**Kick-off: smoothing plane for the bench range**

Joiners and serious hobbyists who buy our larger planes keep asking for a small metal hand plane to finish solid wood. We will make 8,000 a year. Works cost should stay under 110 dollars.

**Size.** Sole 200 to 250 mm long and at most 60 mm wide. Overall at most 270 mm long and 150 mm high, to fit the usual tool tray. Mass 1.2 to 1.8 kg: enough to carry through a knot, not enough to tire an arm. It is also used lying on either side on a shooting board.

**Spares.** It must take the double irons that dealers stock: blade 44.45 mm wide, 2 mm thick, with an 11.11 mm slot and a 25° bevel, and a chipbreaker held by a 5/16-18 screw. Handle fixings are 7/32-20.

**Use**
- Users push with up to 150 N and press the front down with up to 100 N. The edge must neither lift nor creep.
- Cutting depth runs from fully withdrawn to at least 0.5 mm, set by a finger of the pushing hand. A 5 mm finger movement may change it by 0.02 mm at most.
- The edge can be squared by hand, at least 1° each way.
- The opening ahead of the edge can be set from 0.3 mm or less to 1.5 mm or more. A screwdriver is acceptable here.
- The blade comes out for honing and goes back without tools, with the same grip each time, and with no more than 50 N from a thumb.

**Surroundings.** Damp sheds in winter, heated shops, sweaty hands. Handles must stay tight, or be tightened with a screwdriver.

**Means.** We have milling, turning, grinding, presses, welding, woodworking and a paint line. Regular suppliers cover iron, steel and aluminium castings, forgings, plastic mouldings, extrusions, heat treatment, plating, springs and fasteners.

## Design

**What the edge asks for**

The hard case is a 150 N push into hard wood. I bed the blade bevel down at 45°, which leaves 20° of clearance behind its 25° bevel. At that angle the push splits into 106 N square to the bed, tipping the blade over the lower end of its support, and 106 N up the bed, driving it back.

A bevel-up blade would need a 20° bed for the same cutting angle. A 188 mm blade would then reach 177 mm back from the edge. With some 70 mm of sole ahead of the edge, the 270 mm limit leaves about 23 mm behind it, so the blade runs through the space for the hand. Bevel down, it rises over the hand instead.

The width follows from the blade. At 44.45 mm, with 1.7 mm each side for tilting and 3.1 mm cheeks, the sole is 54 mm wide.

**A body, and a bed that moves**

Milled from solid, the body would start as a block of about 245 x 54 x 43 mm, or 4.5 kg of steel, mostly turned to chips. The cost aim rules that out. I sand cast it in grey iron, with a 3.5 mm floor and a cross rib. The cheeks sweep up to about 43 mm beside the blade. Their inner faces have 1.5° of draft, while the outsides are ground upright for the shooting board, so they thin to 2.1 mm at the highest point.

The opening ahead of the edge has to change. A sliding toe plate would put a joint across the sole just where it must hold the fibres down, and the front handle's bolt would have to clamp it. I move the blade's bed instead. A separate cast iron wedge, the frog, stands on a milled seat 21 mm above the sole and a step 3 mm above it. A rib on the seat runs in its groove with 0.06 mm of play over 23 mm, so it stays square within 0.15°. Two screws through slots hold it. A screw behind, whose groove carries a forked spring-steel clip, moves it 1.9 mm and takes the opening from 2.07 to 0.17 mm. With the frog right back, a ramp in the body carries the bed on towards the bevel.

**Gripping the blade the same way every time**

A thumbscrew would grip differently after each honing. I use a cast iron lever cap with a keyhole, which drops over a screw in the frog and slides under its head. A cam at the top lifts that end by 2.3 mm, the screw head is the fulcrum, and the lip presses on the chipbreaker. The screw sets the preload once; I aim for 400 N. The screw is 50 mm from the lip and 51 mm from the cam, so the lip gets 400 x 51 / 101 = 202 N.

The frog's nose supports the blade 7 mm from the edge, or 7.7 mm with 0.5 mm of depth set. The push tips the blade over that nose with 106 x 7.7 = 816 N mm. The lip presses 5 mm behind the nose and holds with 1,010 N mm. The hump under the lip has a flat top, so the grip does not change with depth. A 0.5 mm leaf spring lies between cam and chipbreaker, so the turning cam cannot drag the blade along.

**Depth by one finger**

Tapping a wedged blade cannot give 0.02 mm steps, so it has to be a screw. Acting straight along the bed, a 31.75 mm wheel on a 1.058 mm pitch moves the edge 0.037 mm for 5 mm at the rim. I would need a pitch of 0.56 mm or less, and the wheel would sit up behind the blade, away from the finger.

Instead the wheel runs on a level stud in front of the rear handle, and a rocking yoke steps the motion down. The yoke's fork is 25.6 mm from its pin and its tip 9.9 mm, a ratio of 2.6. Now 5 mm at the rim gives 0.015 mm. The tip stands through the blade's slot in a window in the chipbreaker, and the left-hand thread makes a clockwise turn deepen the cut. The thread's lead angle is about 3°, so it locks itself and backs up the clamp's friction against the 106 N. At axis height about 30 mm stays free between the wheel, fully back, and the handle; at the top of the rim it is about 19 mm.

For squaring, a lever pivots at the top of the frog. A disc on its 9 mm short arm stands in the blade's slot. At 15° of swing, less the disc's play, it moves the blade 2.2 mm at 100 mm from the lip, or 1.27°.

**Handles that shrink**

Both handles are beech: warm, easily shaped on our own machines, and free of mould cost. Each is bored through and pulled down by a steel rod and a slotted brass nut. A 150 N push 58 mm above the rear handle's foot puts 150 x 58 / 59.5 = 146 N into its rod, which is little. Shrinkage matters more. I expect up to 1.5 mm along the rear rod, and each nut has 5 mm of thread in hand. Both handles share nut, bores and counterbores.

**Making the small pieces**

At 8,000 a year dies pay for the flat pieces: the clip and leaf spring from ready-hardened strip, the lateral lever from mild steel, the chipbreaker from C45. The blade is O1 tool steel, blanked, hardened and ground. Yoke and cam lever have shapes that would take many cuts, so they are investment cast in steel and only need drilling, plus a ground back on the cam lever. Wheel, stud, adjusting screw and nuts are turned from bar; plain screws are headed with rolled threads. Washers, grooved pins and the spring's drive rivet are bought.

**Putting it together**

Lever cap, cam and leaf spring are joined first, and the lateral lever gets its disc. The frog then takes the clip, while its screw can still be reached, the yoke on its pin, the wheel laid in the fork, the stud screwed through the wheel, and the lateral lever with its rivet. The adjusting screw goes into the body, and then the handles, while nothing overhangs the rear one: rod first, then wood, then nut, except that the rear rod is driven home through the wood. The frog is lowered so that its clip drops into the screw's groove. Its two screws follow, reached from above while the blade is off. Last come blade and chipbreaker, lever cap and cap screw.

**Check against the brief**

- Sole 226 x 54 mm, or 245 mm long with the tail under the rear handle: met. Overall 245 mm long and 134 mm high with the blade drawn in: met.
- Mass: met by estimate at 1.5 to 1.6 kg; to be weighed.
- Use on its side: met. At full tilt the blade's shoulder reaches 25.3 mm from the middle, inside the 27 mm of the cheeks.
- Stock irons and threads: met for the blade and the threads. A dealer's chipbreaker must also have its window and hump where the yoke and the lever cap need them; to be tested.
- Edge under a 150 N push: met by the sums above at 0.5 mm of depth, if the 400 N is reached; to be tested. At the very end of the feed no margin is left. The 100 N on the front goes straight into the body.
- Depth: met, from 1 mm above the sole to about 1.7 mm below; 0.015 mm for 5 mm of finger movement.
- Squaring: met, 1.27° each way.
- Opening: met, 0.17 to 2.07 mm.
- Blade out without tools: met for blade and chipbreaker as a pair; parting them for honing takes a screwdriver. The thumb force is an estimate of about 20 N; to be tested.
- Damp and shrinkage: paint, nickel, blackening and oil, and spare thread in the nuts; to be tested.
- Cost: not costed. The sand castings, shared handle parts, dies and bought pins serve it.

I accept some weak spots. The 2 mm chipbreaker holds only 1.4 turns of its coarse screw. The nuts bear on narrow rings of wood. The rear one lies under the blade, so tightening it means taking the blade out and swinging the squaring lever aside. The adjusting screw is reached at a slant past the rear handle, and setting the opening means taking the blade off. Clip and leaf spring work at high stress, which must be worked out against their 1400 MPa strip before release. With the opening shut to 0.17 mm, the chipbreaker touches its front edge from about 0.8 mm of depth, far more than any shaving that would pass there. The cam rests only 0.1 mm past its high point, so its hold needs a trial.

design.py (build123d, millimetres) builds the pieces and their assembly, and ends with product, the parts list, where each made piece names the folder of its shop programs. Its other words: bodies: what moves as one, the first standing still; joins: how the copies of a body hold; joints: a tree, each at 0 in the pose drawn; after: joints that move first; holds_by: the pair that keeps a setting, or hand, or load; lifts_off: kept on by its weight, or free to be pulled out; lifted: off the floor for this move; stops: copies that meet at the end of a range; loops: pins that close a linkage; couples: gears, screws, belts and cables; followers: pushed along until they touch; order: each copy with the way it comes from, and how far; show: about six seconds of the product at work; along: threaded on before the wire is fixed; pushed: stays until it is moved on; bends: pressed aside as the other moves; yearly: how many are made in a year; spec: the ratings, loads, sizes and flows of such a product; turn: leaves its place by turning. Part 1 of 2:

FILE: design.py
"""Cast iron smoothing plane, size No. 3.

The origin lies where the plane of the frog's bed meets the sole; the toe points to +x.
The frog and what lies on it are built in the bed's frame: x up the bed, z square to it.
"""
from collections import namedtuple
from math import cos, radians, sin, tan

from build123d import *


# Threads: major diameter, pitch, tap drill
Thread = namedtuple("Thread", "d pitch drill")
Screw = namedtuple("Screw", "thread length head_d head_h rim")
ROD = Thread(5.56, 1.27, 4.3)  # 7/32-20, handle rods and frog screws
FINE = Thread(7.14, 1.058, 6.1)  # 9/32-24, cap screw, and left-hand on the depth stud
ADJUST = Thread(6.35, 1.058, 5.3)  # 1/4-24
CLIP = Thread(5.56, 1.058, 4.5)  # 7/32-24
BREAKER = Thread(7.94, 1.411, 6.5)
DRAFT, STOCK, BODY_STOCK = 1.5, 1.5, 2.5  # of the castings
SLOT_W, SLOT_DEPTH, CHAMFER, LEAD_IN, PIN_PLAY = 1.2, 1.8, 0.4, 0.7, 0.1

# Body
WIDTH, FLOOR, INSIDE, FILLET = 54, 3.5, 23.9, 2
HEEL, HEEL_CORNER, TOE_CORNER, TOE = -156, -151, 62.5, 70.5
CHEEK = [(-143, 11.2), (-124, 12.6), (-107, 14.1), (-93, 16.2), (-82, 19.2), (-72, 23.7), (-52, 35.3), (-42, 40.1),
         (-29, 42.6), (-12, 38.4), (10, 24.8), (21, 18.7), (32, 14.8), (43, 12.4), (54, 10.4)]
RIB_X, RIB_H, RIB_T = 20.5, 16, 3.5
MOUTH_BACK, MOUTH_FRONT, MOUTH_TOP, MOUTH_R, RAMP_TOP = -0.6, 4.9, 7, 1.5, 9
THROAT_Z, THROAT_L, THROAT_H, THROAT_LEAN = 1.2, 4.4, 4.5, 30  # above a low land the mouth opens forward
SEAT_Z, SEAT_W, SEAT_BACK, SEAT_FRONT, SEAT_LEDGE = 21, 35, -53, -30, 13
GUIDE_W, GUIDE_H, GUIDE_PLAY = 6, 1.5, 0.06  # a rib on the seat keeps the frog square
STEP_Z, STEP_L, STEP_W, STEP_X, STEP_R = 3, 24, 45.2, -9, 5.1  # milled step under the frog's toe
PAD_Z, RING_D, RING_FOOT_D = 7, 34, 38
BOSS_D, BOSS_Z, NIB_D, NIB_H, NIB_STEP = 13, 16, 6.5, 4, 33.3

# Handles
TOTE_T, TOTE_ROUND, TOTE_HEEL, TOTE_TOE, HORN = 24, 11.9, -174, -94.5, -159.2
TOTE_BACK = [(TOTE_HEEL, -5), (TOTE_HEEL, 46), (-133, 92.5), (-155, 106.5), (-170, 126)], (75, 17.5, 15)
TOTE_FRONT = [(-91, 105), (-100, 82.5), (-142.5, 22.2), (-102, 17.3), (-80, 5)], (40, 14.5, 25)
TOTE_TOP = [(HORN - 1, 118), (-127.5, 111), (-96, 87.7)]
ROD_X, ROD_LEAN, TOTE_BOSS_X = -160.7, 26, -159  # on the pad
TOTE_BOSS_AT, TOTE_NUT_AT = 8, 88  # along the rod
KNOB_X, KNOB_Z, KNOB_SEAT_D, KNOB_NUT_AT = 50, 5.5, 29.2, 47.5
KNOB_SIDE = [(14, 0), (15.6, 8), (7.8, 18.5), (21.7, 41), (21.7, 66), (0, 66)], (5, 14, 22, 18.5)
ROD_BORE, NUT_BORE, BOSS_BORE, BOSS_DEPTH, NIB_BORE, NIB_DEPTH = 7.9, 11.5, 14.5, 12, 7.1, 6
NUT_D, NUT_L, NUT_DOME, NUT_TAP = 11.1, 18.6, 0.6, 12  # spare thread above the rod lets the nut follow the wood as it dries
ROD_IN_BODY, ROD_IN_NUT, ROD_THREAD_L = 7.5, 7, 12
BOSS_TAP, SEAT_TAP, ADJUST_TAP, CAP_TAP, CLIP_TAP = 9.5, 11.5, 14.5, 9.7, 8.2

# Frog, along the bed
BED_ANGLE = 45
FROG_W, FROG_T, FROG_NOSE, FROG_TOP = 43, 4.5, 5, 124
FROG_PLAN = [(92, FROG_W / 2), (106, 12.5), (FROG_TOP, 9.5)]
FROG_BACK, FROG_ARC, FROG_HEEL, FROG_TOE = -55, 30, -27.5, -15
SPINE_W, SPINE_T, SPINE_FOOT, CROWN_T = 14.4, 14.5, 71, 8
BULGE, BULGE_W, BULGE_T = (60, 95.5), 30, 8.5
WEB_Z, FROG_SCREW_X, FROG_SCREW_Y, POCKET_L, POCKET_W, FROG_SLOT_W = 25.5, -37.5, 11.7, 29, 14, 6
GROOVE_L, GROOVE_R, GROOVE_DEPTH = 40, 2.1, 1.8  # for the guide rib
FROG_TRAVEL = 1.9  # forward from flush with the ramp: the gap ahead of the edge closes from 2.07 to 0.17
FROG_SCREW, WASHER_T = Screw(ROD, 15, 9.5, 3.5, 3), 1.6

# Mouth adjuster
BACK_X, BACK_Z, BACK_LEAN = -61, 15.3, 10
CLIP_T, CLIP_W, CLIP_RISE, CLIP_ENDS, CLIP_GAP = 1.5, 12, 13, (-4, 18.5), 6.4
CLIP_SCREW, CLIP_HOLE = Screw(CLIP, 8, 10.5, 3.7, 0.8), 5.8
ADJUST_HEAD_D, ADJUST_HEAD_H, ADJUST_NECK_D, ADJUST_GROOVE = 11.5, 5.3, 6, 1.8
ADJUST_COLLAR_D, ADJUST_COLLAR_T, ADJUST_L, RELIEF_D, RELIEF_W = 9.5, 2, 17, 4.9, 2

# Depth adjuster
STUD_X, STUD_Z, STUD_L = -63, 40.2, 29
STUD_IN, STUD_TAP, DOG_D, DOG_L = 9.8, 8.2, 5.4, 1.7  # screwed into the frog until its dog point jams on the hole's floor
WHEEL_X, WHEEL_D, WHEEL_T, WHEEL_L = -93.5, 31.75, 8.2, 21.7
BAND_GROOVE, BAND_FLARE, BAND_DEPTH, HUB_D, NECK_D, NECK = 0.8, 0.4, 1, 14.7, 10, (11.6, 19.5)
KNURL_TEETH, KNURL_DEPTH = 100, 0.25
DISH_D, DISH_DEPTH = 25, 3
YOKE_AT, YOKE_DEPTH, YOKE_T, YOKE_HUB_D, YOKE_PIN_D, YOKE_PIN_L = 100, 7, 6, 9, 3, 14
FORK_D, FORK_W, FORK_GAP, TIP_D, TIP_Z = 7.7, 17, 10.6, 4.6, 2.9
WHEEL_BACK, WHEEL_FORWARD = 6.4, 4.4  # until the chipbreaker's screw meets the end of its recess, and the wheel the frog

# Lateral adjuster
LATERAL_AT, LATERAL_T, LATERAL_Z, LATERAL_SWING = 119, 2, -2.3, 15
LATERAL_ARM, LATERAL_L, LATERAL_W, LATERAL_TIP_W = 9, 70, 12, 5
TAB, TAB_BEND = ([(49.5, 0), (52, 2.3), (66, 5.2), (67.5, 0)], (0, 6, 4.5, 0)), 1.6  # thumb tab: along the lever, down from its bend
DISC_D, DISC_T, SHANK_D, SHANK_HOLE, PEEN_D, PEEN_H = 10.9, 1.9, 3.5, 3.6, 5.2, 0.8
RIVET_D, RIVET_H, SHOULDER_D, SHOULDER_H, SHOULDER_HOLE = 6, 3.6, 4.5, 2.2, 4.7

# Iron and chipbreaker
IRON_W, IRON_T, IRON_END, IRON_SHOULDER, IRON_TOP_W, BEVEL = 44.45, 2, 186, 152, 24, 25
IRON_SLOT_W, IRON_SLOT_END = 11.11, 170
IRON_EYE, IRON_EYE_W = (44, 57, 65), 17.5
BREAKER_W, BREAKER_T, BREAKER_END, BREAKER_SHOULDER, BREAKER_TOP_W = 44, 2, 119.5, 88, 25
SET_BACK, LIP_ANGLE, LIP_BEVEL, LIP_UNDERCUT, LIP_STOCK = 1, 25, 50, 5, 0.4  # the lip is ground on both sides, and seals with its very edge
HUMP_END, HUMP_ANGLE, HUMP_R = 17, 12, 10  # the hump's top is flat, so that the clamp is the same at every depth
BREAKER_SLOT, WINDOW, WINDOW_R = (18, 12.5), (4.85, 12), 1
BREAKER_SCREW_AT, BREAKER_SCREW = 79, Screw(BREAKER, 5, 16, 3.5, 3)

# Lever cap
CAP_Z, CAP_LIP, CAP_END, EAR_R = 7.5, 10, 117.5, 2
CAP_EDGE, CAP_BEVEL = 0.5, 25  # the lip is ground thin
CAP_TOP = [(CAP_LIP - 1, 11), (24, 13.5), (48, 16.6), (75, 17.9), (CAP_END + 1, 18.8)]
CAP_PLAN = [(CAP_LIP, 22), (48, 22), (69, 10.5), (CAP_END, 8.2)]
HOLLOW, HOLLOW_DEPTH = [(29, 16.5), (45, 16.5), (66, 4.5)], 3
CAP_SCREW_AT, CAP_SCREW = 60, Screw(FINE, 24, 10.7, 4.8, 2)
CAP_SEAT_Z, CAP_SEAT_D, CAP_SEAT_DEPTH, CAP_DROP = 16, 11, 0.5, 1.3  # the head's sunk seat keeps the cap from creeping; the open cam lets the cap tip 1.3 degrees, clear of it
CAP_SET = 0.04  # the screw is turned in 0.07 past touching, which springs cap and hump to 400 N; this much is drawn
KEYHOLE_D, KEYHOLE_W, KEYHOLE_STEP = 12.5, 7.5, 12.5
CAM_AT, CAM_Z, CAM_T, CAM_SLOT_W, CAM_SLOT_END, CAM_OPEN = 111, 13, 6.9, 7.2, 104.3, 94.5
CHANNEL_END, CAM_HOLE_L = 76, 14.5
CAM_PIN_D, CAM_PIN_L, CAM_PIN_Y = 4, 14, 8
CAM_LOW, CAM_NOSE, CAM_FLAT = 6.3, 5.5, 4  # the nose lifts 2.3, and drops 0.1 onto the flat 15 degrees past its high point
CAM_BACK = [(0, 5.8), (20, 7.2), (27.5, 6.4), (33, 3.1), (36.9, -2)]
CAM_BELLY = [(35.9, -2.9), (31.6, 0.3), (27, 2.6), (21, 3.3), (14.5, 1.9), (9.2, -1.4), (6.3, -5.7)]
CAM_PLAN = [(9.5, CAM_T / 2), (14, 5.6), (22, 7.3), (31, 6.2), (37.5, 1.2)]
SPRING_T, SPRING_W, SPRING_Z, SPRING_R, SPRING_KNEES, SPRING_ENDS = 0.5, 7, 10.5, 4, (88, 107.5), (77, 116.5)
SPRING_PIN_AT, SPRING_PIN_D, SPRING_PIN_L, SPRING_HOLE, SPRING_CORNERS = 81, 3, 5, 3.2, (3, 1, 1, 3)

# Places that follow from the sizes
BED = Rot(0, BED_ANGLE, 180)
LEVEL = BED.inverse()
BACK = Pos(BACK_X, 0, BACK_Z) * Rot(0, BACK_LEAN - 90, 0)
STUD = Pos(STUD_X, 0, STUD_Z) * Rot(0, -90, 0)
TOTE_AXIS = Pos(ROD_X, 0, PAD_Z) * Rot(0, ROD_LEAN, 0)
NIB_X = TOTE_BOSS_X + NIB_STEP
TOTE_ROD_L = TOTE_NUT_AT + ROD_IN_NUT - TOTE_BOSS_AT + ROD_IN_BODY
KNOB_ROD_L = KNOB_Z + KNOB_NUT_AT + ROD_IN_NUT - BOSS_Z + ROD_IN_BODY
FROG_SCREWS = [(FROG_SCREW_X, side * FROG_SCREW_Y) for side in (-1, 1)]
SEAT_REAR = (BACK_X - SEAT_BACK) * cos(radians(BACK_LEAN)) + (SEAT_Z - BACK_Z) * sin(radians(BACK_LEAN))
BODY_TAPS = [(TOTE_AXIS * Pos(0, 0, TOTE_BOSS_AT), ROD, BOSS_TAP), (BACK * Pos(0, 0, SEAT_REAR), ADJUST, ADJUST_TAP), (Pos(KNOB_X, 0, BOSS_Z), ROD, BOSS_TAP),
             *[(Pos(x, y, SEAT_Z), ROD, SEAT_TAP) for x, y in FROG_SCREWS]]
FROG_SLOTS = [(x - FROG_TRAVEL / 2, y) for x, y in FROG_SCREWS]
FROG_TAPS = [(Pos(CAP_SCREW_AT, 0, 0), FINE, CAP_TAP), (LEVEL * BACK * Pos(CLIP_RISE, 0, 0), CLIP, CLIP_TAP)]
DISC_AT = LATERAL_AT - LATERAL_ARM
BED_POCKETS = [  # middle, length, width, corner radius, depth
    (BREAKER_SCREW_AT + 0.5, 22, 21, 8, 4.2),  # for the chipbreaker screw's head, whose feed its lower end stops
    (LATERAL_AT, 30, LATERAL_W + 2 * LATERAL_ARM * sin(radians(LATERAL_SWING)), 3.5, -LATERAL_Z),  # for the lateral lever, whose swing its sides stop
    (DISC_AT, 7, 12, 3.1, 3.5),  # for the disc's peened end
    (YOKE_AT - 6, 28, YOKE_T + 0.4, 3.1, SPINE_T + 0.5),  # for the yoke
]
YOKE_PIVOT = (BED * Pos(YOKE_AT, 0, -YOKE_DEPTH)).position
FORK = (WHEEL_X + sum(NECK) / 2 - YOKE_PIVOT.X, STUD_Z - YOKE_PIVOT.Z)
BAND_GROOVES = [(WHEEL_T + BAND_GROOVE) * k / 3 - BAND_GROOVE / 2 for k in (1, 2)]
EDGE = -IRON_T / tan(radians(BED_ANGLE))
LIP = EDGE + SET_BACK
STACK = IRON_T + BREAKER_T
HUMP_H = CAP_Z - STACK
HUMP_AT = LIP + (HUMP_H + LIP_STOCK) / tan(radians(LIP_ANGLE))
BREAKER_LINE = ([(LIP, -LIP_STOCK), (HUMP_AT, HUMP_H), (HUMP_END, HUMP_H), (HUMP_END + HUMP_H / tan(radians(HUMP_ANGLE)), 0), (BREAKER_END, 0)],
                (HUMP_R, HUMP_R, HUMP_R + BREAKER_T))
SPRING_LINE = [(SPRING_ENDS[0], SPRING_Z - SPRING_T), (SPRING_KNEES[0], SPRING_Z - SPRING_T), (SPRING_KNEES[1], STACK), (SPRING_ENDS[1], STACK)], (SPRING_R, SPRING_R + SPRING_T)
UP, DOWN = (Align.CENTER, Align.CENTER, Align.MIN), (Align.CENTER, Align.CENTER, Align.MAX)


def both_sides(half):
    """The corners of an outline that is symmetric about x, from those of its +y half."""
    return [(x, -y) for x, y in half] + half[::-1]


def rounded(corners, radius):
    """A face from corners and their radii."""
    with BuildSketch() as sketch:
        with BuildLine():
            FilletPolyline(corners, radius=radius, close=True)
        make_face()
    return sketch.sketch


def strip(line, radii, thickness):
    """The section of a bent strip, from the corners and radii of its underside."""
    with BuildSketch() as sketch:
        with BuildLine():
            FilletPolyline(line, radius=radii)
            offset(amount=thickness, side=Side.LEFT)
        make_face()
    return sketch.sketch


def turned(outline):
    """A round solid about z, from its (radius, z) corners."""
    with BuildPart() as part:
        with BuildSketch(Plane.XZ):
            Polygon(outline, align=None)
        revolve(axis=Axis.Z)
    return part.part


def drilled(d, depth):
    """The room of a blind hole under z = 0, with the drill's point."""
    return turned([(0, 3), (0, -depth - 0.3 * d), (d / 2, -depth), (d / 2, 3)])


def tapped(thread, length):
    """The room of a blind thread under z = 0, drilled two pitches deeper."""
    r, core, depth = thread.d / 2, thread.drill / 2, length + 2 * thread.pitch
    return turned([(0, 3), (0, -depth - 0.6 * core), (core, -depth), (core, -length), (r, -length), (r, 3)])


def ridge(x, foot, top, height, radius):
    """The section of a rib across the body's floor, with fillets at its foot."""
    half = [(foot / 2 + 4, FLOOR - 1), (foot / 2 + 4, FLOOR), (foot / 2, FLOOR), (top / 2, height)]
    return rounded([(x + u, z) for u, z in half] + [(x - u, z) for u, z in half[::-1]], (0, 0, FILLET, radius, radius, FILLET, 0, 0))


def body_casting():
    """The body as it leaves the sand, with stock on sole, sides, seat, step and knob boss."""
    half, lean, back = WIDTH / 2 + BODY_STOCK + 1, 50 * tan(radians(DRAFT)), tan(radians(BACK_LEAN))
    with BuildPart() as body:
        with BuildSketch(Plane.XY.offset(-BODY_STOCK)):
            with BuildLine():
                ThreePointArc((TOE_CORNER - 2, -half), (TOE, 0), (TOE_CORNER - 2, half))
                ThreePointArc((HEEL_CORNER + 1, -half), (HEEL, 0), (HEEL_CORNER + 1, half))
                for y in (-half, half):
                    Line((HEEL_CORNER + 1, y), (TOE_CORNER - 2, y))
            make_face()
        extrude(amount=50, taper=DRAFT)
        with BuildSketch(Plane.YZ):  # room between the cheeks
            add(rounded(both_sides([(FLOOR, INSIDE), (FLOOR + 50, INSIDE + lean)]), FILLET), rotation=90)
        extrude(amount=200, both=True, mode=Mode.SUBTRACT)
        with BuildSketch(Plane.XZ):  # sweep of the cheeks
            with BuildLine():
                top = Spline(CHEEK)
                TangentArc(top @ 0, (HEEL_CORNER, FLOOR), tangent=-(top % 0))
                TangentArc(top @ 1, (TOE_CORNER, FLOOR), tangent=top % 1)
                Polyline((HEEL_CORNER, FLOOR), (HEEL, FLOOR), (HEEL, 60), (TOE, 60), (TOE, FLOOR), (TOE_CORNER, FLOOR))
            make_face()
        extrude(amount=WIDTH, both=True, mode=Mode.SUBTRACT)
        with BuildSketch(Plane.XZ):  # cross rib, and the ledge that ties the frog seat to the cheeks
            add(ridge(RIB_X, RIB_T + 2, RIB_T, RIB_H, 1.6))
            foot, head = (SEAT_Z - FLOOR) * back, (SEAT_Z - SEAT_LEDGE) * back
            add(ridge((SEAT_BACK + SEAT_FRONT) / 2, SEAT_FRONT - SEAT_BACK + 2 * foot, SEAT_FRONT - SEAT_BACK + 2 * head, SEAT_LEDGE, 0))
        extrude(amount=INSIDE + 1, both=True)
        with BuildSketch(Plane.XY.offset(SEAT_LEDGE)):  # frog seat
            with Locations(((SEAT_BACK + SEAT_FRONT) / 2, 0)):
                RectangleRounded(SEAT_FRONT - SEAT_BACK + 2 * head, SEAT_W + 2 * head, 3)
        extrude(amount=SEAT_Z + GUIDE_H + STOCK - SEAT_LEDGE, taper=BACK_LEAN)
        with BuildSketch(Plane.XY.offset(FLOOR)):  # stock for the step
            with Locations((STEP_X - 3, 0)):
                RectangleRounded(STEP_L - 6, FROG_W, STEP_R)
        extrude(amount=STEP_Z + STOCK - FLOOR, taper=45)
        for rise in (0, THROAT_H):  # throat
            flare = rise * tan(radians(THROAT_LEAN))
            with BuildSketch(Plane.XY.offset(THROAT_Z + rise)):
                with Locations((MOUTH_FRONT - THROAT_L / 2, 0)):
                    RectangleRounded(THROAT_L + 2 * flare, 2 * INSIDE - 0.1 * (THROAT_H - rise), MOUTH_R)
        loft(mode=Mode.SUBTRACT)
        with BuildSketch(Plane.XY.offset(-BODY_STOCK)):  # tote pad and tail
            with Locations(((TOTE_HEEL + TOTE_TOE) / 2, 0)):
                SlotOverall(TOTE_TOE - TOTE_HEEL + 0.5, TOTE_T + 0.5)
        extrude(amount=PAD_Z + BODY_STOCK, taper=DRAFT)
        with BuildSketch(Plane.XY.offset(FLOOR)):  # the pad flares into the floor
            with Locations((TOTE_TOE + FILLET, 0)):
                SlotOverall(TOTE_TOE + FILLET - HEEL - 2, TOTE_T + 2 * FILLET, align=(Align.MAX, Align.CENTER))
        extrude(amount=FILLET + 1, taper=45)
        with BuildPart():  # the tote's boss ends square to the rod
            with Locations((TOTE_BOSS_X, 0, PAD_Z)):
                Cone(BOSS_D / 2, BOSS_D / 2 - 0.6, 14, align=UP)
            split(bisect_by=Plane(TOTE_AXIS).offset(TOTE_BOSS_AT), keep=Keep.BOTTOM)
        with Locations((NIB_X, 0, PAD_Z)):
            Cone(NIB_D / 2, NIB_D / 2 - 0.5, NIB_H, align=UP)
        with Locations((KNOB_X, 0, FLOOR)):  # knob ring and boss
            Cone(RING_FOOT_D / 2, RING_D / 2, PAD_Z - FLOOR, align=UP)
            fillet(body.edges(Select.LAST).sort_by(Axis.Z)[0], FILLET)
            Cone(BOSS_D / 2 + STOCK + 0.6, BOSS_D / 2 + STOCK, BOSS_Z - FLOOR + STOCK, align=UP)
            fillet(body.edges(Select.LAST).sort_by(Axis.Z)[0], FILLET)
    return body.part


def make_body():
    with BuildPart() as body:
        add(body_casting())
        Box(400, WIDTH, 50, align=UP, mode=Mode.INTERSECT)  # ground sole and sides
        with BuildSketch(Plane.YZ.offset(SEAT_BACK - 2)):  # frog seat and its guide rib
            with Locations((0, SEAT_Z)):
                Rectangle(SEAT_W + 2, 5, align=(Align.CENTER, Align.MIN))
                Rectangle(GUIDE_W - GUIDE_PLAY, 2 * GUIDE_H, mode=Mode.SUBTRACT)
        extrude(amount=SEAT_FRONT - SEAT_BACK + 4, mode=Mode.SUBTRACT)
        with BuildSketch(Plane.XY.offset(STEP_Z)):  # step
            with Locations((STEP_X, 0)):
                RectangleRounded(STEP_L, STEP_W, STEP_R)
        extrude(amount=5, mode=Mode.SUBTRACT)
        with Locations((KNOB_X, 0, BOSS_Z)):
            Cylinder(BOSS_D, 5, align=UP, mode=Mode.SUBTRACT)
        with BuildSketch():  # mouth
            with Locations((MOUTH_FRONT, 0)):
                RectangleRounded(MOUTH_FRONT - MOUTH_BACK, 2 * INSIDE, MOUTH_R, align=(Align.MAX, Align.CENTER))
        extrude(amount=MOUTH_TOP, mode=Mode.SUBTRACT)
        with BuildSketch(Plane(BED * Plane.YZ.location).offset(RAMP_TOP)):  # the ramp carries the bed on, down to the iron's bevel
            with Locations((0, MOUTH_R)):
                SlotOverall(2 * INSIDE, 2 * MOUTH_R)
        extrude(amount=-2 * RAMP_TOP, mode=Mode.SUBTRACT)
        with BuildSketch(Plane.XY.offset(KNOB_Z)):  # knob seat
            with Locations((KNOB_X, 0)):
                Circle(KNOB_SEAT_D / 2)
                Circle(BOSS_D / 2, mode=Mode.SUBTRACT)
        extrude(amount=BOSS_Z, mode=Mode.SUBTRACT)
        for place, size, length in BODY_TAPS:
            with Locations(place):
                add(tapped(size, length), mode=Mode.SUBTRACT)
    return body.part

def frog_casting():
    """The frog as it leaves the sand, with stock on bed, foot and toe."""
    side, foot, toe = Plane(LEVEL * Plane.XZ.location), SEAT_Z - STOCK, STEP_Z - STOCK
    plate = -FROG_T / sin(radians(BED_ANGLE))  # x + z along the back of the bed plate
    with BuildPart() as frog:
        with BuildSketch(side):
            add(rounded([(FROG_BACK, foot), (FROG_HEEL, foot), (FROG_TOE, toe), (0, toe), (0, 130), (-100, 130), (-100, 100 + plate),
                         (FROG_BACK, plate - FROG_BACK)], (0, FILLET, 0, 0, 0, 0, 0, FROG_ARC)))
        extrude(amount=FROG_W, both=True)
        with BuildSketch(Plane.XY.offset(STOCK)):
            add(rounded(both_sides([(FROG_NOSE, FROG_W / 2), *FROG_PLAN]), (2, 12, 20, 6, 6, 20, 12, 2)))
        extrude(amount=-40, taper=DRAFT, mode=Mode.INTERSECT)
        with BuildSketch(Plane.XY.offset(-FROG_T + 1)):  # bulge behind the recess
            with Locations((BULGE[1], 0)):
                RectangleRounded(BULGE[1] - BULGE[0], BULGE_W, 9, align=(Align.MAX, Align.CENTER))
        extrude(amount=FROG_T - 1 - BULGE_T, taper=20)
        with BuildSketch(Plane.XY.offset(-FROG_T + 1)):  # crown under the lateral rivet
            with Locations((FROG_TOP - 0.3, 0)):
                SlotOverall(22, SPINE_W + 3, align=(Align.MAX, Align.CENTER))
        extrude(amount=FROG_T - 1 - CROWN_T, taper=15)
        with BuildPart():  # spine with the clip's face, the stud's boss and the yoke's eye
            with BuildSketch(side):
                lean, chin = tan(radians(BACK_LEAN)), STUD_Z - 5.5
                Polygon((BACK_X + (foot - BACK_Z) * lean, foot), (FROG_BACK + 2, foot), (FROG_BACK + 2, 45), (STUD_X, 50), (STUD_X, chin), (BACK_X + (chin - BACK_Z) * lean, chin), align=None)
            with BuildSketch(Plane.XZ):
                with BuildLine():
                    nose = ThreePointArc((YOKE_AT, -SPINE_T), (YOKE_AT + 7.5, -12), (YOKE_AT + 12, -CROWN_T + 2))
                    Polyline(nose @ 1, (YOKE_AT + 12.5, -1), (SPINE_FOOT, -1), (SPINE_FOOT, -SPINE_T), nose @ 0)
                make_face()
            extrude(amount=SPINE_W, both=True)
            with BuildSketch():
                Rectangle(300, SPINE_W + 0.4)
            extrude(amount=-40, taper=DRAFT, mode=Mode.INTERSECT)
    return frog.part


def make_frog():
    with BuildPart() as frog:
        add(frog_casting())
        split(bisect_by=Plane.XY, keep=Keep.BOTTOM)  # bed
        with Locations(LEVEL * Pos(FROG_HEEL, 0, SEAT_Z), LEVEL * Pos(0, 0, STEP_Z)):  # foot and toe
            Box(50, 60, 5, align=(Align.MAX, Align.CENTER, Align.MAX), mode=Mode.SUBTRACT)
        with BuildSketch(Plane(LEVEL).offset(SEAT_Z)):  # groove for the guide rib
            with Locations((FROG_HEEL, 0)):
                RectangleRounded(GROOVE_L, GUIDE_W, GROOVE_R, align=(Align.MAX, Align.CENTER))
        extrude(amount=GROOVE_DEPTH, mode=Mode.SUBTRACT)
        with BuildSketch(Plane(LEVEL).offset(WEB_Z)):  # screw pockets
            with Locations([(x - FROG_TRAVEL - POCKET_W / 2, y) for x, y in FROG_SCREWS]):
                SlotOverall(POCKET_L, POCKET_W, align=(Align.MIN, Align.CENTER))
        extrude(amount=30, mode=Mode.SUBTRACT)
        with BuildSketch(Plane(LEVEL).offset(WEB_Z)):
            with Locations(FROG_SLOTS):
                SlotOverall(ROD.d + FROG_TRAVEL, FROG_SLOT_W)
        extrude(amount=SEAT_Z - WEB_Z, mode=Mode.SUBTRACT)
        for x, length, width, radius, depth in BED_POCKETS:
            with BuildSketch():
                with Locations((x, 0)):
                    RectangleRounded(length, width, radius)
            extrude(amount=-depth, mode=Mode.SUBTRACT)
        with Locations((LATERAL_AT, 0, 0)):
            Hole(SHANK_HOLE / 2)
        with Locations(Pos(YOKE_AT, 0, -YOKE_DEPTH) * Rot(90, 0, 0)):
            Cylinder(YOKE_PIN_D / 2, FROG_W, mode=Mode.SUBTRACT)
        for place, size, length in FROG_TAPS:
            with Locations(place):
                add(tapped(size, length), mode=Mode.SUBTRACT)
        with Locations(LEVEL * STUD):
            Cylinder(FINE.drill / 2, STUD_IN, align=DOWN, mode=Mode.SUBTRACT)
            Cylinder(FINE.d / 2, 2 * STUD_TAP, mode=Mode.SUBTRACT)
    return frog.part


def tote_sides():
    """The tote's back and front, run on past its ends."""
    with BuildSketch() as sketch:
        with BuildLine():
            back = FilletPolyline(TOTE_BACK[0], radius=TOTE_BACK[1])
            front = FilletPolyline(TOTE_FRONT[0], radius=TOTE_FRONT[1])
            Line(back @ 1, front @ 0)
            Polyline(front @ 1, (TOTE_TOE, -10), back @ 0)
        make_face()
    return sketch.sketch, back, front


def tote_ends():
    """What lies between the tote's crown and its foot."""
    with BuildSketch() as sketch:
        with BuildLine():
            crown = ThreePointArc(TOTE_TOP)
            Polyline(crown @ 1, (TOTE_TOE + 1, PAD_Z), (TOTE_HEEL - 1, PAD_Z), (TOTE_HEEL - 1, TOTE_TOP[0][1]), crown @ 0)
        make_face()
    return sketch.sketch


def make_tote():
    outline, back, front = tote_sides()
    with BuildPart() as tote:
        with BuildSketch(Plane.XZ):
            add(outline)
        extrude(amount=TOTE_T / 2, both=True)
        fillet([e for e in tote.edges() if abs(e.center().Y) > 1 and min(side.distance_to((e.center().X, e.center().Z)) for side in (back, front)) < 0.01], TOTE_ROUND)
        with BuildSketch(Plane.XZ):
            add(tote_ends())
        extrude(amount=TOTE_T, both=True, mode=Mode.INTERSECT)
        for x, z, way in ((TOTE_TOE, PAD_Z, 1), (HORN, 100, -1)):  # toe and horn are round from above
            with BuildSketch(Plane.XY.offset(z)):
                with Locations((x - way * (TOTE_T / 2 + 0.1), 0)):
                    Rectangle(40, 40, align=(Align.MIN if way > 0 else Align.MAX, Align.CENTER))
                    Circle(TOTE_T / 2 + 0.1, mode=Mode.SUBTRACT)
            extrude(amount=25, mode=Mode.SUBTRACT)
        with Locations(TOTE_AXIS):
            Cylinder(ROD_BORE / 2, 120, align=UP, mode=Mode.SUBTRACT)
        with Locations(TOTE_AXIS * Pos(0, 0, TOTE_NUT_AT)):
            Cylinder(NUT_BORE / 2, 30, align=UP, mode=Mode.SUBTRACT)
        with Locations((TOTE_BOSS_X, 0, PAD_Z)):
            Cylinder(BOSS_BORE / 2, BOSS_DEPTH, align=UP, mode=Mode.SUBTRACT)
        with Locations((NIB_X, 0, PAD_Z)):
            Cylinder(NIB_BORE / 2, NIB_DEPTH, align=UP, mode=Mode.SUBTRACT)
    return tote.part


def make_knob():
    with BuildPart() as knob:
        with BuildSketch(Plane.XZ):
            with BuildLine():
                side = FilletPolyline(KNOB_SIDE[0], radius=KNOB_SIDE[1])
                Polyline(side @ 1, (0, 0), side @ 0)
            make_face()
        revolve(axis=Axis.Z)
        Hole(ROD_BORE / 2)
        Cylinder(BOSS_BORE / 2, BOSS_DEPTH, align=UP, mode=Mode.SUBTRACT)
        with Locations((0, 0, KNOB_NUT_AT)):
            Cylinder(NUT_BORE / 2, 30, align=UP, mode=Mode.SUBTRACT)
    return knob.part


def make_tote_rod():
    with BuildPart() as rod:
        Cylinder(ROD.d / 2, TOTE_ROD_L, align=UP)
    return rod.part


def make_knob_rod():
    with BuildPart() as rod:
        Cylinder(ROD.d / 2, KNOB_ROD_L, align=UP)
    return rod.part


def make_barrel_nut():
    with BuildPart() as nut:
        with BuildSketch(Plane.XZ):
            with BuildLine():
                Polyline((0, NUT_L), (0, 0), (NUT_D / 2 - CHAMFER, 0), (NUT_D / 2, CHAMFER), (NUT_D / 2, NUT_L - NUT_DOME))
                TangentArc((0, NUT_L), (NUT_D / 2, NUT_L - NUT_DOME), tangent=(1, 0))
            make_face()
        revolve(axis=Axis.Z)
        add(tapped(ROD, NUT_TAP), rotation=(180, 0, 0), mode=Mode.SUBTRACT)
        with Locations((0, 0, NUT_L)):
            Box(NUT_D + 1, SLOT_W, SLOT_DEPTH, align=DOWN, mode=Mode.SUBTRACT)
    return nut.part


def screw(thread, length, d, height, rim):
    """A slotted screw with a rolled thread; its head is domed above the rim."""
    neck = (thread.d - 0.65 * thread.pitch) / 2
    with BuildPart() as part:
        with BuildSketch(Plane.XZ):
            with BuildLine():
                Polyline((0, height), (0, -length), (thread.d / 2, -length), (thread.d / 2, -thread.pitch), (neck, -thread.pitch), (neck, 0), (d / 2, 0), (d / 2, rim))
                TangentArc((0, height), (d / 2, rim), tangent=(1, 0))
            make_face()
        revolve(axis=Axis.Z)
        with Locations((0, 0, height)):
            Box(d + 1, SLOT_W, SLOT_DEPTH, align=DOWN, mode=Mode.SUBTRACT)
    return part.part


def make_frog_screw():
    return screw(*FROG_SCREW)


def make_clip_screw():
    return screw(*CLIP_SCREW)


def make_cap_screw():
    return screw(*CAP_SCREW)


def make_chipbreaker_screw():
    return screw(*BREAKER_SCREW)


def make_adjusting_screw():
    top, head, neck, collar, shank = ADJUST_GROOVE + ADJUST_HEAD_H, ADJUST_HEAD_D / 2, ADJUST_NECK_D / 2, ADJUST_COLLAR_D / 2, ADJUST.d / 2
    relief = -ADJUST_COLLAR_T - RELIEF_W
    with BuildPart() as part:
        add(turned([(0, -ADJUST_L), (shank - LEAD_IN, -ADJUST_L), (shank, LEAD_IN - ADJUST_L), (shank, relief), (RELIEF_D / 2, relief),
                    (RELIEF_D / 2, -ADJUST_COLLAR_T), (collar, -ADJUST_COLLAR_T), (collar, 0),
                    (neck, 0), (neck, ADJUST_GROOVE), (head, ADJUST_GROOVE), (head, top - CHAMFER), (head - CHAMFER, top), (0, top)]))
        with Locations((0, 0, top)):
            Box(ADJUST_HEAD_D + 1, SLOT_W, SLOT_DEPTH, align=DOWN, mode=Mode.SUBTRACT)
    return part.part


CLIP_PLAN = both_sides([(CLIP_GAP / 2 + 0.3, CLIP_GAP / 2), (CLIP_ENDS[0], CLIP_GAP / 2), (CLIP_ENDS[0], CLIP_W / 2), (CLIP_ENDS[1], CLIP_W / 2)]), (3, 0.8, 0.8, 5, 5, 0.8, 0.8, 3)


def make_clip():
    with BuildPart() as clip:
        with BuildSketch():
            add(rounded(*CLIP_PLAN))
            with Locations((CLIP_RISE, 0)):
                Circle(CLIP_HOLE / 2, mode=Mode.SUBTRACT)
        extrude(amount=CLIP_T)
    return clip.part


def make_depth_stud():
    r, dog, start = FINE.d / 2, DOG_D / 2, DOG_L - STUD_IN
    with BuildPart() as stud:
        add(turned([(0, -STUD_IN), (dog, -STUD_IN), (dog, start + dog - r), (r, start), (r, STUD_L - LEAD_IN), (r - LEAD_IN, STUD_L), (0, STUD_L)]))
        with Locations((0, 0, STUD_L)):
            Box(FINE.d + 1, SLOT_W, SLOT_DEPTH, align=DOWN, mode=Mode.SUBTRACT)
    return stud.part


def make_depth_wheel():
    rim, hub, neck = WHEEL_D / 2, HUB_D / 2, NECK_D / 2
    with BuildPart() as wheel:
        add(turned([(0, DISH_DEPTH), (DISH_D / 2, DISH_DEPTH), (DISH_D / 2, 0), (rim - CHAMFER, 0), (rim, CHAMFER), (rim, WHEEL_T - CHAMFER), (rim - CHAMFER, WHEEL_T),
                    (hub, WHEEL_T), (hub, NECK[0]), (neck, NECK[0]), (neck, NECK[1]), (hub, NECK[1]), (hub, WHEEL_L - CHAMFER), (hub - CHAMFER, WHEEL_L), (0, WHEEL_L)]))
        with BuildSketch(Plane.XZ):  # two grooves part the three knurled bands
            with Locations([(rim, z) for z in BAND_GROOVES]):
                Polygon(both_sides([(-BAND_DEPTH, BAND_GROOVE / 2), (BAND_DEPTH, BAND_GROOVE / 2 + 2 * BAND_FLARE)]), align=None)
        revolve(axis=Axis.Z, mode=Mode.SUBTRACT)
        with BuildSketch():  # straight knurl
            with PolarLocations(rim, KNURL_TEETH):
                Rectangle(KNURL_DEPTH * 2 ** 0.5, KNURL_DEPTH * 2 ** 0.5, rotation=45)
        extrude(amount=WHEEL_T, mode=Mode.SUBTRACT)
        Hole(FINE.d / 2)
    return wheel.part


def yoke_casting():
    (x, z), reach = FORK, YOKE_DEPTH + TIP_Z
    with BuildPart() as yoke:
        with BuildSketch(Plane.XZ):
            Circle(YOKE_HUB_D / 2)
            Polygon((x - 2, z), (x + 2, z), (x + 2, z + 8), (3.8, -1), (-4.2, 0), (x - 2, z + 8), align=None)
            with Locations(FORK):
                Circle(FORK_D / 2)
            with Locations(Rot(0, 0, 90 - BED_ANGLE) * Pos(reach, 0)):  # tip
                Polygon(both_sides([(-reach, YOKE_HUB_D / 2), (-2.5, 2), (0, 2)]), align=None)
                Circle(TIP_D / 2)
                with Locations((1.2, 0)):
                    Rectangle(3, 6, align=(Align.MIN, Align.CENTER), mode=Mode.SUBTRACT)
        extrude(amount=FORK_W / 2, both=True)
        with BuildSketch(Plane.YZ):
            Rectangle(YOKE_T, 50)
            with Locations((0, z - 8.5)):
                SlotCenterToCenter(20, FORK_W, rotation=90)
                SlotCenterToCenter(20, FORK_GAP, rotation=90, mode=Mode.SUBTRACT)
        extrude(amount=20, both=True, mode=Mode.INTERSECT)
    return yoke.part


def make_yoke():
    with BuildPart() as yoke:
        add(yoke_casting())
        Cylinder((YOKE_PIN_D + PIN_PLAY) / 2, FORK_W, rotation=(90, 0, 0), mode=Mode.SUBTRACT)
    return yoke.part


LATERAL_PLAN = both_sides([(-LATERAL_ARM - LATERAL_W / 2, LATERAL_W / 2), (3, LATERAL_W / 2), (TAB[0][0][0] - 4, LATERAL_TIP_W / 2), (LATERAL_L, LATERAL_TIP_W / 2)]), (5.9, 0, 0, 1, 1, 0, 0, 5.9)


def make_lateral_lever():
    start, end = TAB[0][0][0], TAB[0][-1][0]
    with BuildPart() as lever:
        with BuildSketch():
            add(rounded(*LATERAL_PLAN))
            Circle(SHOULDER_HOLE / 2, mode=Mode.SUBTRACT)
            with Locations((-LATERAL_ARM, 0)):
                Circle(SHANK_HOLE / 2, mode=Mode.SUBTRACT)
        extrude(amount=LATERAL_T)
        with BuildSketch(Plane.YZ.offset(start)):  # the thumb tab is bent down from one edge
            with Locations((LATERAL_TIP_W / 2, -TAB_BEND)):
                Circle(TAB_BEND + LATERAL_T)
                Circle(TAB_BEND, mode=Mode.SUBTRACT)
                Rectangle(5, 5, align=Align.MIN, mode=Mode.INTERSECT)
        extrude(amount=end - start)
        with BuildSketch(Plane((0, LATERAL_TIP_W / 2 + TAB_BEND, -TAB_BEND), x_dir=(1, 0, 0), z_dir=(0, 1, 0))):
            add(rounded(*TAB))
        extrude(amount=LATERAL_T, dir=(0, 1, 0))
    return lever.part


DISC_HEAD = [(DISC_D / 2, 0), (DISC_D / 2, DISC_T - CHAMFER), (DISC_D / 2 - CHAMFER, DISC_T), (0, DISC_T)]
RIVET_SHOULDER = [(SHOULDER_D / 2, 0), (SHOULDER_D / 2, SHOULDER_H)]
RIVET_HEAD = [(RIVET_D / 2, SHOULDER_H), (RIVET_D / 2, RIVET_H - CHAMFER), (RIVET_D / 2 - CHAMFER, RIVET_H), (0, RIVET_H)]


def peened(grip):
    """The (radius, z) corners of a rivet's tail, set under z = -grip."""
    return [(0, -grip - PEEN_H), (PEEN_D / 2 - CHAMFER, -grip - PEEN_H), (PEEN_D / 2, -grip), (SHANK_D / 2, -grip), (SHANK_D / 2, 0)]


def make_lateral_disc():
    return turned(peened(LATERAL_T) + DISC_HEAD)


def make_lateral_rivet():
    return turned(peened(CROWN_T + LATERAL_Z) + RIVET_SHOULDER + RIVET_HEAD)


IRON_PLAN = both_sides([(EDGE, IRON_W / 2), (IRON_SHOULDER, IRON_W / 2), (IRON_END, IRON_TOP_W / 2)]), (0, 30, 2, 2, 30, 0)
IRON_SLOT = both_sides([(IRON_EYE[0], IRON_EYE_W / 2), (IRON_EYE[1], IRON_EYE_W / 2), (IRON_EYE[2], IRON_SLOT_W / 2), (IRON_SLOT_END, IRON_SLOT_W / 2)]), (8.5, 8, 8, 5.5, 5.5, 8, 8, 8.5)
BREAKER_PLAN = both_sides([(LIP - 2, BREAKER_W / 2), (BREAKER_SHOULDER, BREAKER_W / 2), (BREAKER_END, BREAKER_TOP_W / 2)]), (0, 30, 3, 3, 30, 0)


def make_iron():
    with BuildPart() as iron:
        with BuildSketch():
            add(rounded(*IRON_PLAN))
            add(rounded(*IRON_SLOT), mode=Mode.SUBTRACT)
        extrude(amount=IRON_T)
        split(bisect_by=Plane(Pos(EDGE, 0, IRON_T) * Rot(0, BEVEL, 0)))
    return iron.part


def make_chipbreaker():
    with BuildPart() as breaker:
        with BuildSketch(Plane.XZ):
            add(strip(*BREAKER_LINE, BREAKER_T))
        extrude(amount=BREAKER_W, both=True)
        with BuildSketch():
            add(rounded(*BREAKER_PLAN))
            with Locations((CAP_SCREW_AT, 0)):
                SlotOverall(*BREAKER_SLOT, mode=Mode.SUBTRACT)
            with Locations((BREAKER_SCREW_AT, 0)):
                Circle(BREAKER.d / 2, mode=Mode.SUBTRACT)
            with Locations((YOKE_AT, 0)):
                RectangleRounded(*WINDOW, WINDOW_R, mode=Mode.SUBTRACT)
        extrude(amount=10, both=True, mode=Mode.INTERSECT)
        split(bisect_by=Plane(Pos(LIP, 0, 0) * Rot(0, -LIP_BEVEL, 0)), keep=Keep.BOTTOM)
        with Locations(Pos(LIP, 0, 0) * Rot(0, -LIP_UNDERCUT, 0)):
            Box(6, IRON_W, 1, align=DOWN, mode=Mode.SUBTRACT)
    return breaker.part


def cap_casting():
    """The lever cap as it leaves the sand, with stock on underside and lip; the mould parts at the floor of its recess."""
    with BuildPart() as cap:
        for height in (10, -HOLLOW_DEPTH - STOCK):
            with BuildSketch(Plane.XY.offset(CAP_Z + HOLLOW_DEPTH)):
                add(rounded(both_sides(CAP_PLAN), (1.5, 10, 45, 1.5, 1.5, 45, 10, 1.5)))
            extrude(amount=height, taper=DRAFT)
        with BuildSketch(Plane.XZ):
            with BuildLine():
                top = Spline(CAP_TOP)
                Polyline(top @ 1, (CAP_END + 1, 0), (CAP_LIP - 1, 0), top @ 0)
            make_face()
        extrude(amount=IRON_W, both=True, mode=Mode.INTERSECT)
        add(cap_hollow(), mode=Mode.SUBTRACT)
    return cap.part

def cap_hollow():
    """The recess in the lever cap's back, run on below it."""
    with BuildPart() as hollow:
        with BuildSketch(Plane.XY.offset(CAP_Z + HOLLOW_DEPTH)):
            add(rounded(both_sides(HOLLOW), 4))
        extrude(amount=-HOLLOW_DEPTH - STOCK, taper=-10)
        fillet(hollow.edges().group_by(Axis.Z)[-1], FILLET)
    return hollow.part


def make_lever_cap():
    with BuildPart() as cap:
        add(cap_casting())
        split(bisect_by=Plane.XY.offset(CAP_Z))
        split(bisect_by=Plane(Pos(CAP_LIP, 0, CAP_Z + CAP_EDGE) * Rot(0, -CAP_BEVEL, 0)), keep=Keep.BOTTOM)
        with BuildSketch(Plane.XZ):  # the ears are rounded underneath
            with Locations((CAP_END - EAR_R, CAP_Z + EAR_R)):
                Rectangle(5, 5, align=(Align.MIN, Align.MAX))
                Circle(EAR_R, mode=Mode.SUBTRACT)
        extrude(amount=IRON_W, both=True, mode=Mode.SUBTRACT)
        keyhole = (CAP_SCREW_AT - KEYHOLE_STEP / 2, 0), (CAP_SCREW_AT, 0)
        with BuildSketch():
            SlotCenterPoint(*keyhole, KEYHOLE_W)
            with Locations((CAP_SCREW_AT - KEYHOLE_STEP, 0)):
                Circle(KEYHOLE_D / 2)
        extrude(amount=30, mode=Mode.SUBTRACT)
        with BuildSketch(Plane.XY.offset(CAP_SEAT_Z + CAP_SEAT_DEPTH)):  # the screw's head passes over a flat, and sinks into its seat
            SlotCenterPoint(*keyhole, KEYHOLE_D)
        extrude(amount=5, mode=Mode.SUBTRACT)
        with Locations((CAP_SCREW_AT, 0, CAP_SEAT_Z)):
            Cylinder(CAP_SEAT_D / 2, CAP_SEAT_DEPTH, align=UP, mode=Mode.SUBTRACT)
        with BuildSketch(Plane.XY.offset(SPRING_Z)):  # channel for the leaf spring
            with Locations((CAP_END, 0)):
                SlotOverall(2 * (CAP_END - CHANNEL_END), CAM_SLOT_W)
        extrude(amount=-5, mode=Mode.SUBTRACT)
        with Locations((CAM_SLOT_END, 0, CAM_Z)):
            Box(20, CAM_SLOT_W, 20, align=(Align.MIN, Align.CENTER, Align.CENTER), mode=Mode.SUBTRACT)
        with Locations(Pos(CAM_AT, CAM_HOLE_L - CAM_PIN_Y, CAM_Z) * Rot(90, 0, 0)):  # the pin goes in from the left side
            Cylinder(CAM_PIN_D / 2, 30, align=UP, mode=Mode.SUBTRACT)
        with Locations(Pos(SPRING_PIN_AT, 0, SPRING_Z) * Rot(180, 0, 0)):
            add(drilled(SPRING_PIN_D, SPRING_PIN_L), mode=Mode.SUBTRACT)
    return cap.part


def cam_casting():
    flat = STACK + SPRING_T - CAM_Z
    with BuildPart() as cam:
        with BuildSketch(Plane.XZ):
            with BuildLine():
                back = Line(*CAM_BACK[:2])
                Spline(CAM_BACK[1:], tangents=(back % 1, (1, -1.7)))
                Line(CAM_BACK[-1], CAM_BELLY[0])
                Spline(*CAM_BELLY, (CAM_FLAT, flat))
                FilletPolyline((CAM_FLAT, flat), (-CAM_LOW, flat), (-CAM_LOW, 0), radius=CAM_NOSE)
                ThreePointArc((-CAM_LOW, 0), (-4.4, 4.2), CAM_BACK[0])
            make_face()
        extrude(amount=10, both=True)
        with BuildSketch():
            with BuildLine():
                spoon = Spline(CAM_PLAN)
                Polyline((-10, 0), (-10, CAM_T / 2), spoon @ 0)
                Line(spoon @ 1, (CAM_PLAN[-1][0], 0))
                mirror(about=Plane.XZ)
            make_face()
        extrude(amount=10, both=True, mode=Mode.INTERSECT)
    return cam.part


def make_cam_lever():
    with BuildPart() as cam:
        add(cam_casting())
        Cylinder((CAM_PIN_D + PIN_PLAY) / 2, 20, rotation=(90, 0, 0), mode=Mode.SUBTRACT)
    return cam.part


def make_leaf_spring():
    with BuildPart() as spring:
        with BuildSketch(Plane.XZ):
            add(strip(*SPRING_LINE, SPRING_T))
        extrude(amount=SPRING_W, both=True)
        with BuildSketch():
            add(rounded(both_sides([(x, SPRING_W / 2) for x in SPRING_ENDS]), SPRING_CORNERS))
            with Locations((SPRING_PIN_AT, 0)):
                Circle(SPRING_HOLE / 2, mode=Mode.SUBTRACT)
        extrude(amount=15, mode=Mode.INTERSECT)
    return spring.part


def make_spring_rivet():
    r = SPRING_PIN_D / 2
    return turned([(0, -SPRING_PIN_L), (r, -SPRING_PIN_L), (r, 0), (2.6, 0), (2.3, 0.9), (1.3, 1.6), (0, 1.8)])


def make_grooved_pin(d, length):
    """ISO 8745: the grooves of the end that goes in last stand 0.15 to 0.2 over d, and bite in a drilled hole."""
    with BuildPart() as pin:  # drawn without its grooves
        Cylinder(d / 2, length, align=UP)
        chamfer(pin.edges().filter_by(GeomType.CIRCLE), d / 10)
    return pin.part


def make_washer():
    with BuildPart() as washer:
        Cylinder(6, WASHER_T, align=UP)
        Hole(3.2)
    return washer.part


if __name__ == "__main__":
    nut, washer, frog_screw = make_barrel_nut(), make_washer(), make_frog_screw()
    assembly = Compound(children=[
        make_body(),  # Body-1
        make_tote(),  # Tote-1
        TOTE_AXIS * Pos(0, 0, TOTE_BOSS_AT - ROD_IN_BODY) * make_tote_rod(),  # Tote rod-1
        TOTE_AXIS * Pos(0, 0, TOTE_NUT_AT) * nut,  # Barrel nut-1
        Pos(KNOB_X, 0, KNOB_Z) * make_knob(),  # Knob-1
        Pos(KNOB_X, 0, BOSS_Z - ROD_IN_BODY) * make_knob_rod(),  # Knob rod-1
        Pos(KNOB_X, 0, KNOB_Z + KNOB_NUT_AT) * Rot(0, 0, -60) * nut,  # Barrel nut-2
        BED * make_frog(),  # Frog-1
        *[Pos(x, y, WEB_Z) * washer for x, y in FROG_SCREWS],  # Washer
        *[Pos(x, y, WEB_Z + WASHER_T) * frog_screw for x, y in FROG_SCREWS],  # Frog screw
        BACK * Pos(0, 0, (CLIP_T - ADJUST_GROOVE) / 2) * make_adjusting_screw(),  # Adjusting screw-1
        BACK * make_clip(),  # Clip-1
        BACK * Pos(CLIP_RISE, 0, CLIP_T) * make_clip_screw(),  # Clip screw-1
        STUD * make_depth_stud(),  # Depth stud-1
        Pos(WHEEL_X, 0, STUD_Z) * Rot(0, 90, 0) * make_depth_wheel(),  # Depth wheel-1
        Pos(YOKE_PIVOT) * make_yoke(),  # Yoke-1
        Pos(YOKE_PIVOT) * Rot(90, 0, 0) * Pos(0, 0, -YOKE_PIN_L / 2) * make_grooved_pin(YOKE_PIN_D, YOKE_PIN_L),  # Yoke pin-1
        BED * Pos(LATERAL_AT, 0, LATERAL_Z) * make_lateral_lever(),  # Lateral lever-1
        BED * Pos(LATERAL_AT, 0, LATERAL_Z) * make_lateral_rivet(),  # Lateral rivet-1
        BED * Pos(DISC_AT, 0, LATERAL_Z + LATERAL_T) * make_lateral_disc(),  # Lateral disc-1
        BED * make_iron(),  # Iron-1
        BED * Pos(0, 0, IRON_T) * make_chipbreaker(),  # Chipbreaker-1
        BED * Pos(BREAKER_SCREW_AT, 0, 0) * Rot(180, 0, 0) * make_chipbreaker_screw(),  # Chipbreaker screw-1
        BED * make_lever_cap(),  # Lever cap-1
        BED * Pos(CAP_SCREW_AT, 0, CAP_SEAT_Z - CAP_SET) * Rot(0, 0, 70) * make_cap_screw(),  # Cap screw-1
        BED * Pos(CAM_AT, 0, CAM_Z) * make_cam_lever(),  # Cam lever-1
        BED * Pos(CAM_AT, -CAM_PIN_Y, CAM_Z) * Rot(-90, 0, 0) * make_grooved_pin(CAM_PIN_D, CAM_PIN_L),  # Cam pin-1
        BED * make_leaf_spring(),  # Leaf spring-1
        BED * Pos(SPRING_PIN_AT, 0, SPRING_Z - SPRING_T) * Rot(180, 0, 0) * make_spring_rivet(),  # Spring rivet-1
    ])


def made(name, material, finish, *threads, **more):
    return {name: {"folder": name.lower().replace(" ", "_"), "material": material, "finish": finish, "threads": list(threads), **more}}


def thread(male, size, place, start, end):
    return {"male": male, "d": size.d, "pitch": size.pitch, "from": (place * Pos(0, 0, start)).position, "to": (place * Pos(0, 0, end)).position}


def on_bed(x, z):
    return (BED * Pos(x, 0, z)).position


HERE, SOFT, CUTTING = Pos(), "cold-heading steel C10C", "free-cutting steel 11SMnPb30"
UP_BED, OFF_BED, REARWARD, ALONG_ROD = on_bed(1, 0), on_bed(0, 1), Plane(BACK).z_dir, Plane(TOTE_AXIS).z_dir
DEPTH_TURNS = [-360 * WHEEL_FORWARD / FINE.pitch, 360 * WHEEL_BACK / FINE.pitch]
MOUTH_TURNS = [360 * (way * (ADJUST_GROOVE - CLIP_T) / 2 + travel * cos(radians(BACK_LEAN))) / ADJUST.pitch for way, travel in ((-1, 0), (1, FROG_TRAVEL))]
product = {
    "name": "Smoothing plane No. 3",
    "yearly": 8000,
    "pieces": {
        # Body and frog are painted all over but for their machined faces, which stay bare
        **made("Body", "cast iron", "cast iron", *[thread(False, size, place, 0, -length) for place, size, length in BODY_TAPS], inside="black paint"),
        **made("Frog", "cast iron", "black paint", *[thread(False, size, place, 0, -length) for place, size, length in (*FROG_TAPS, (LEVEL * STUD, FINE, STUD_TAP))]),
        **made("Tote", "beech", "black paint"),
        **made("Knob", "beech", "black paint"),
        **made("Tote rod", SOFT, "blackened steel", thread(True, ROD, HERE, 0, ROD_THREAD_L), thread(True, ROD, HERE, TOTE_ROD_L, TOTE_ROD_L - ROD_THREAD_L)),
        **made("Knob rod", SOFT, "blackened steel", thread(True, ROD, HERE, 0, ROD_THREAD_L), thread(True, ROD, HERE, KNOB_ROD_L, KNOB_ROD_L - ROD_THREAD_L)),
        **made("Barrel nut", "brass C360", "brass", thread(False, ROD, HERE, 0, NUT_TAP)),
        **made("Frog screw", SOFT, "blackened steel", thread(True, ROD, HERE, -FROG_SCREW.length, -ROD.pitch)),
        **made("Adjusting screw", CUTTING, "blackened steel", thread(True, ADJUST, HERE, -ADJUST_L, -ADJUST_COLLAR_T - RELIEF_W)),
        # Clip and leaf spring are blanked from strip that is bought hardened and tempered, 1400 MPa
        **made("Clip", "spring steel", "blackened steel"),
        **made("Clip screw", SOFT, "blackened steel", thread(True, CLIP, HERE, -CLIP_SCREW.length, -CLIP.pitch)),
        **made("Depth stud", CUTTING, "blackened steel", thread(True, FINE, HERE, STUD_L, DOG_L - STUD_IN)),
        **made("Depth wheel", CUTTING, "blackened steel", thread(False, FINE, HERE, DISH_DEPTH, WHEEL_L)),
        **made("Yoke", "cast steel", "blackened steel"),
        **made("Lateral lever", "mild steel S235", "blackened steel"),
        **made("Lateral rivet", SOFT, "steel", set=True),
        **made("Lateral disc", SOFT, "steel", set=True),
        **made("Iron", "tool steel O1", "steel"),
        **made("Chipbreaker", "steel C45", "steel", thread(False, BREAKER, Pos(BREAKER_SCREW_AT, 0, 0), 0, BREAKER_T)),
        **made("Chipbreaker screw", SOFT, "blackened steel", thread(True, BREAKER, HERE, -BREAKER_SCREW.length, -BREAKER.pitch)),
        **made("Lever cap", "cast iron", "nickel"),
        **made("Cap screw", SOFT, "blackened steel", thread(True, FINE, HERE, -CAP_SCREW.length, -FINE.pitch)),
        **made("Cam lever", "cast steel", "nickel"),
        **made("Leaf spring", "spring steel", "blackened steel", flexible=True),
        "Washer": {"bought": "ISO7089 M6"},
        "Yoke pin": {"bought": f"half-length taper grooved pin ISO 8745 {YOKE_PIN_D}x{YOKE_PIN_L}", "material": CUTTING, "finish": "steel", "grams": 0.8},
        "Cam pin": {"bought": f"half-length taper grooved pin ISO 8745 {CAM_PIN_D}x{CAM_PIN_L}", "material": CUTTING, "finish": "steel", "grams": 1.4},
        "Spring rivet": {"bought": "round-head grooved drive rivet ISO 8746 3x5", "material": "mild steel S235", "finish": "steel", "grams": 0.4},
    },
    "bodies": {
        "body": ["Body-1"],
        "near screw": ["Frog screw-1"],
        "far screw": ["Frog screw-2"],
        "adjuster": ["Adjusting screw-1"],
        # The cap screw counts with the frog, but is turned to set the clamp while the cam is open
        "frog": ["Frog-1", "Clip-1", "Clip screw-1", "Depth stud-1", "Yoke pin-1", "Lateral rivet-1", "Cap screw-1"],
        "cap": ["Lever cap-1", "Cam pin-1", "Leaf spring-1", "Spring rivet-1"],
        "wheel": ["Depth wheel-1"],
        "yoke": ["Yoke-1"],
        "lateral": ["Lateral lever-1", "Lateral disc-1"],
        # With its screw slack the chipbreaker slides in the iron's slot, to set its lip or come off through the eye
        "iron": ["Iron-1", "Chipbreaker-1", "Chipbreaker screw-1"],
        "cam": ["Cam lever-1"],
    },
    "joins": [["Yoke pin-1", "Frog-1", "press"], ["Cam pin-1", "Lever cap-1", "press"], ["Spring rivet-1", "Lever cap-1", "press"],
              ["Lateral rivet-1", "Frog-1", "stake"], ["Lateral disc-1", "Lateral lever-1", "stake"]],
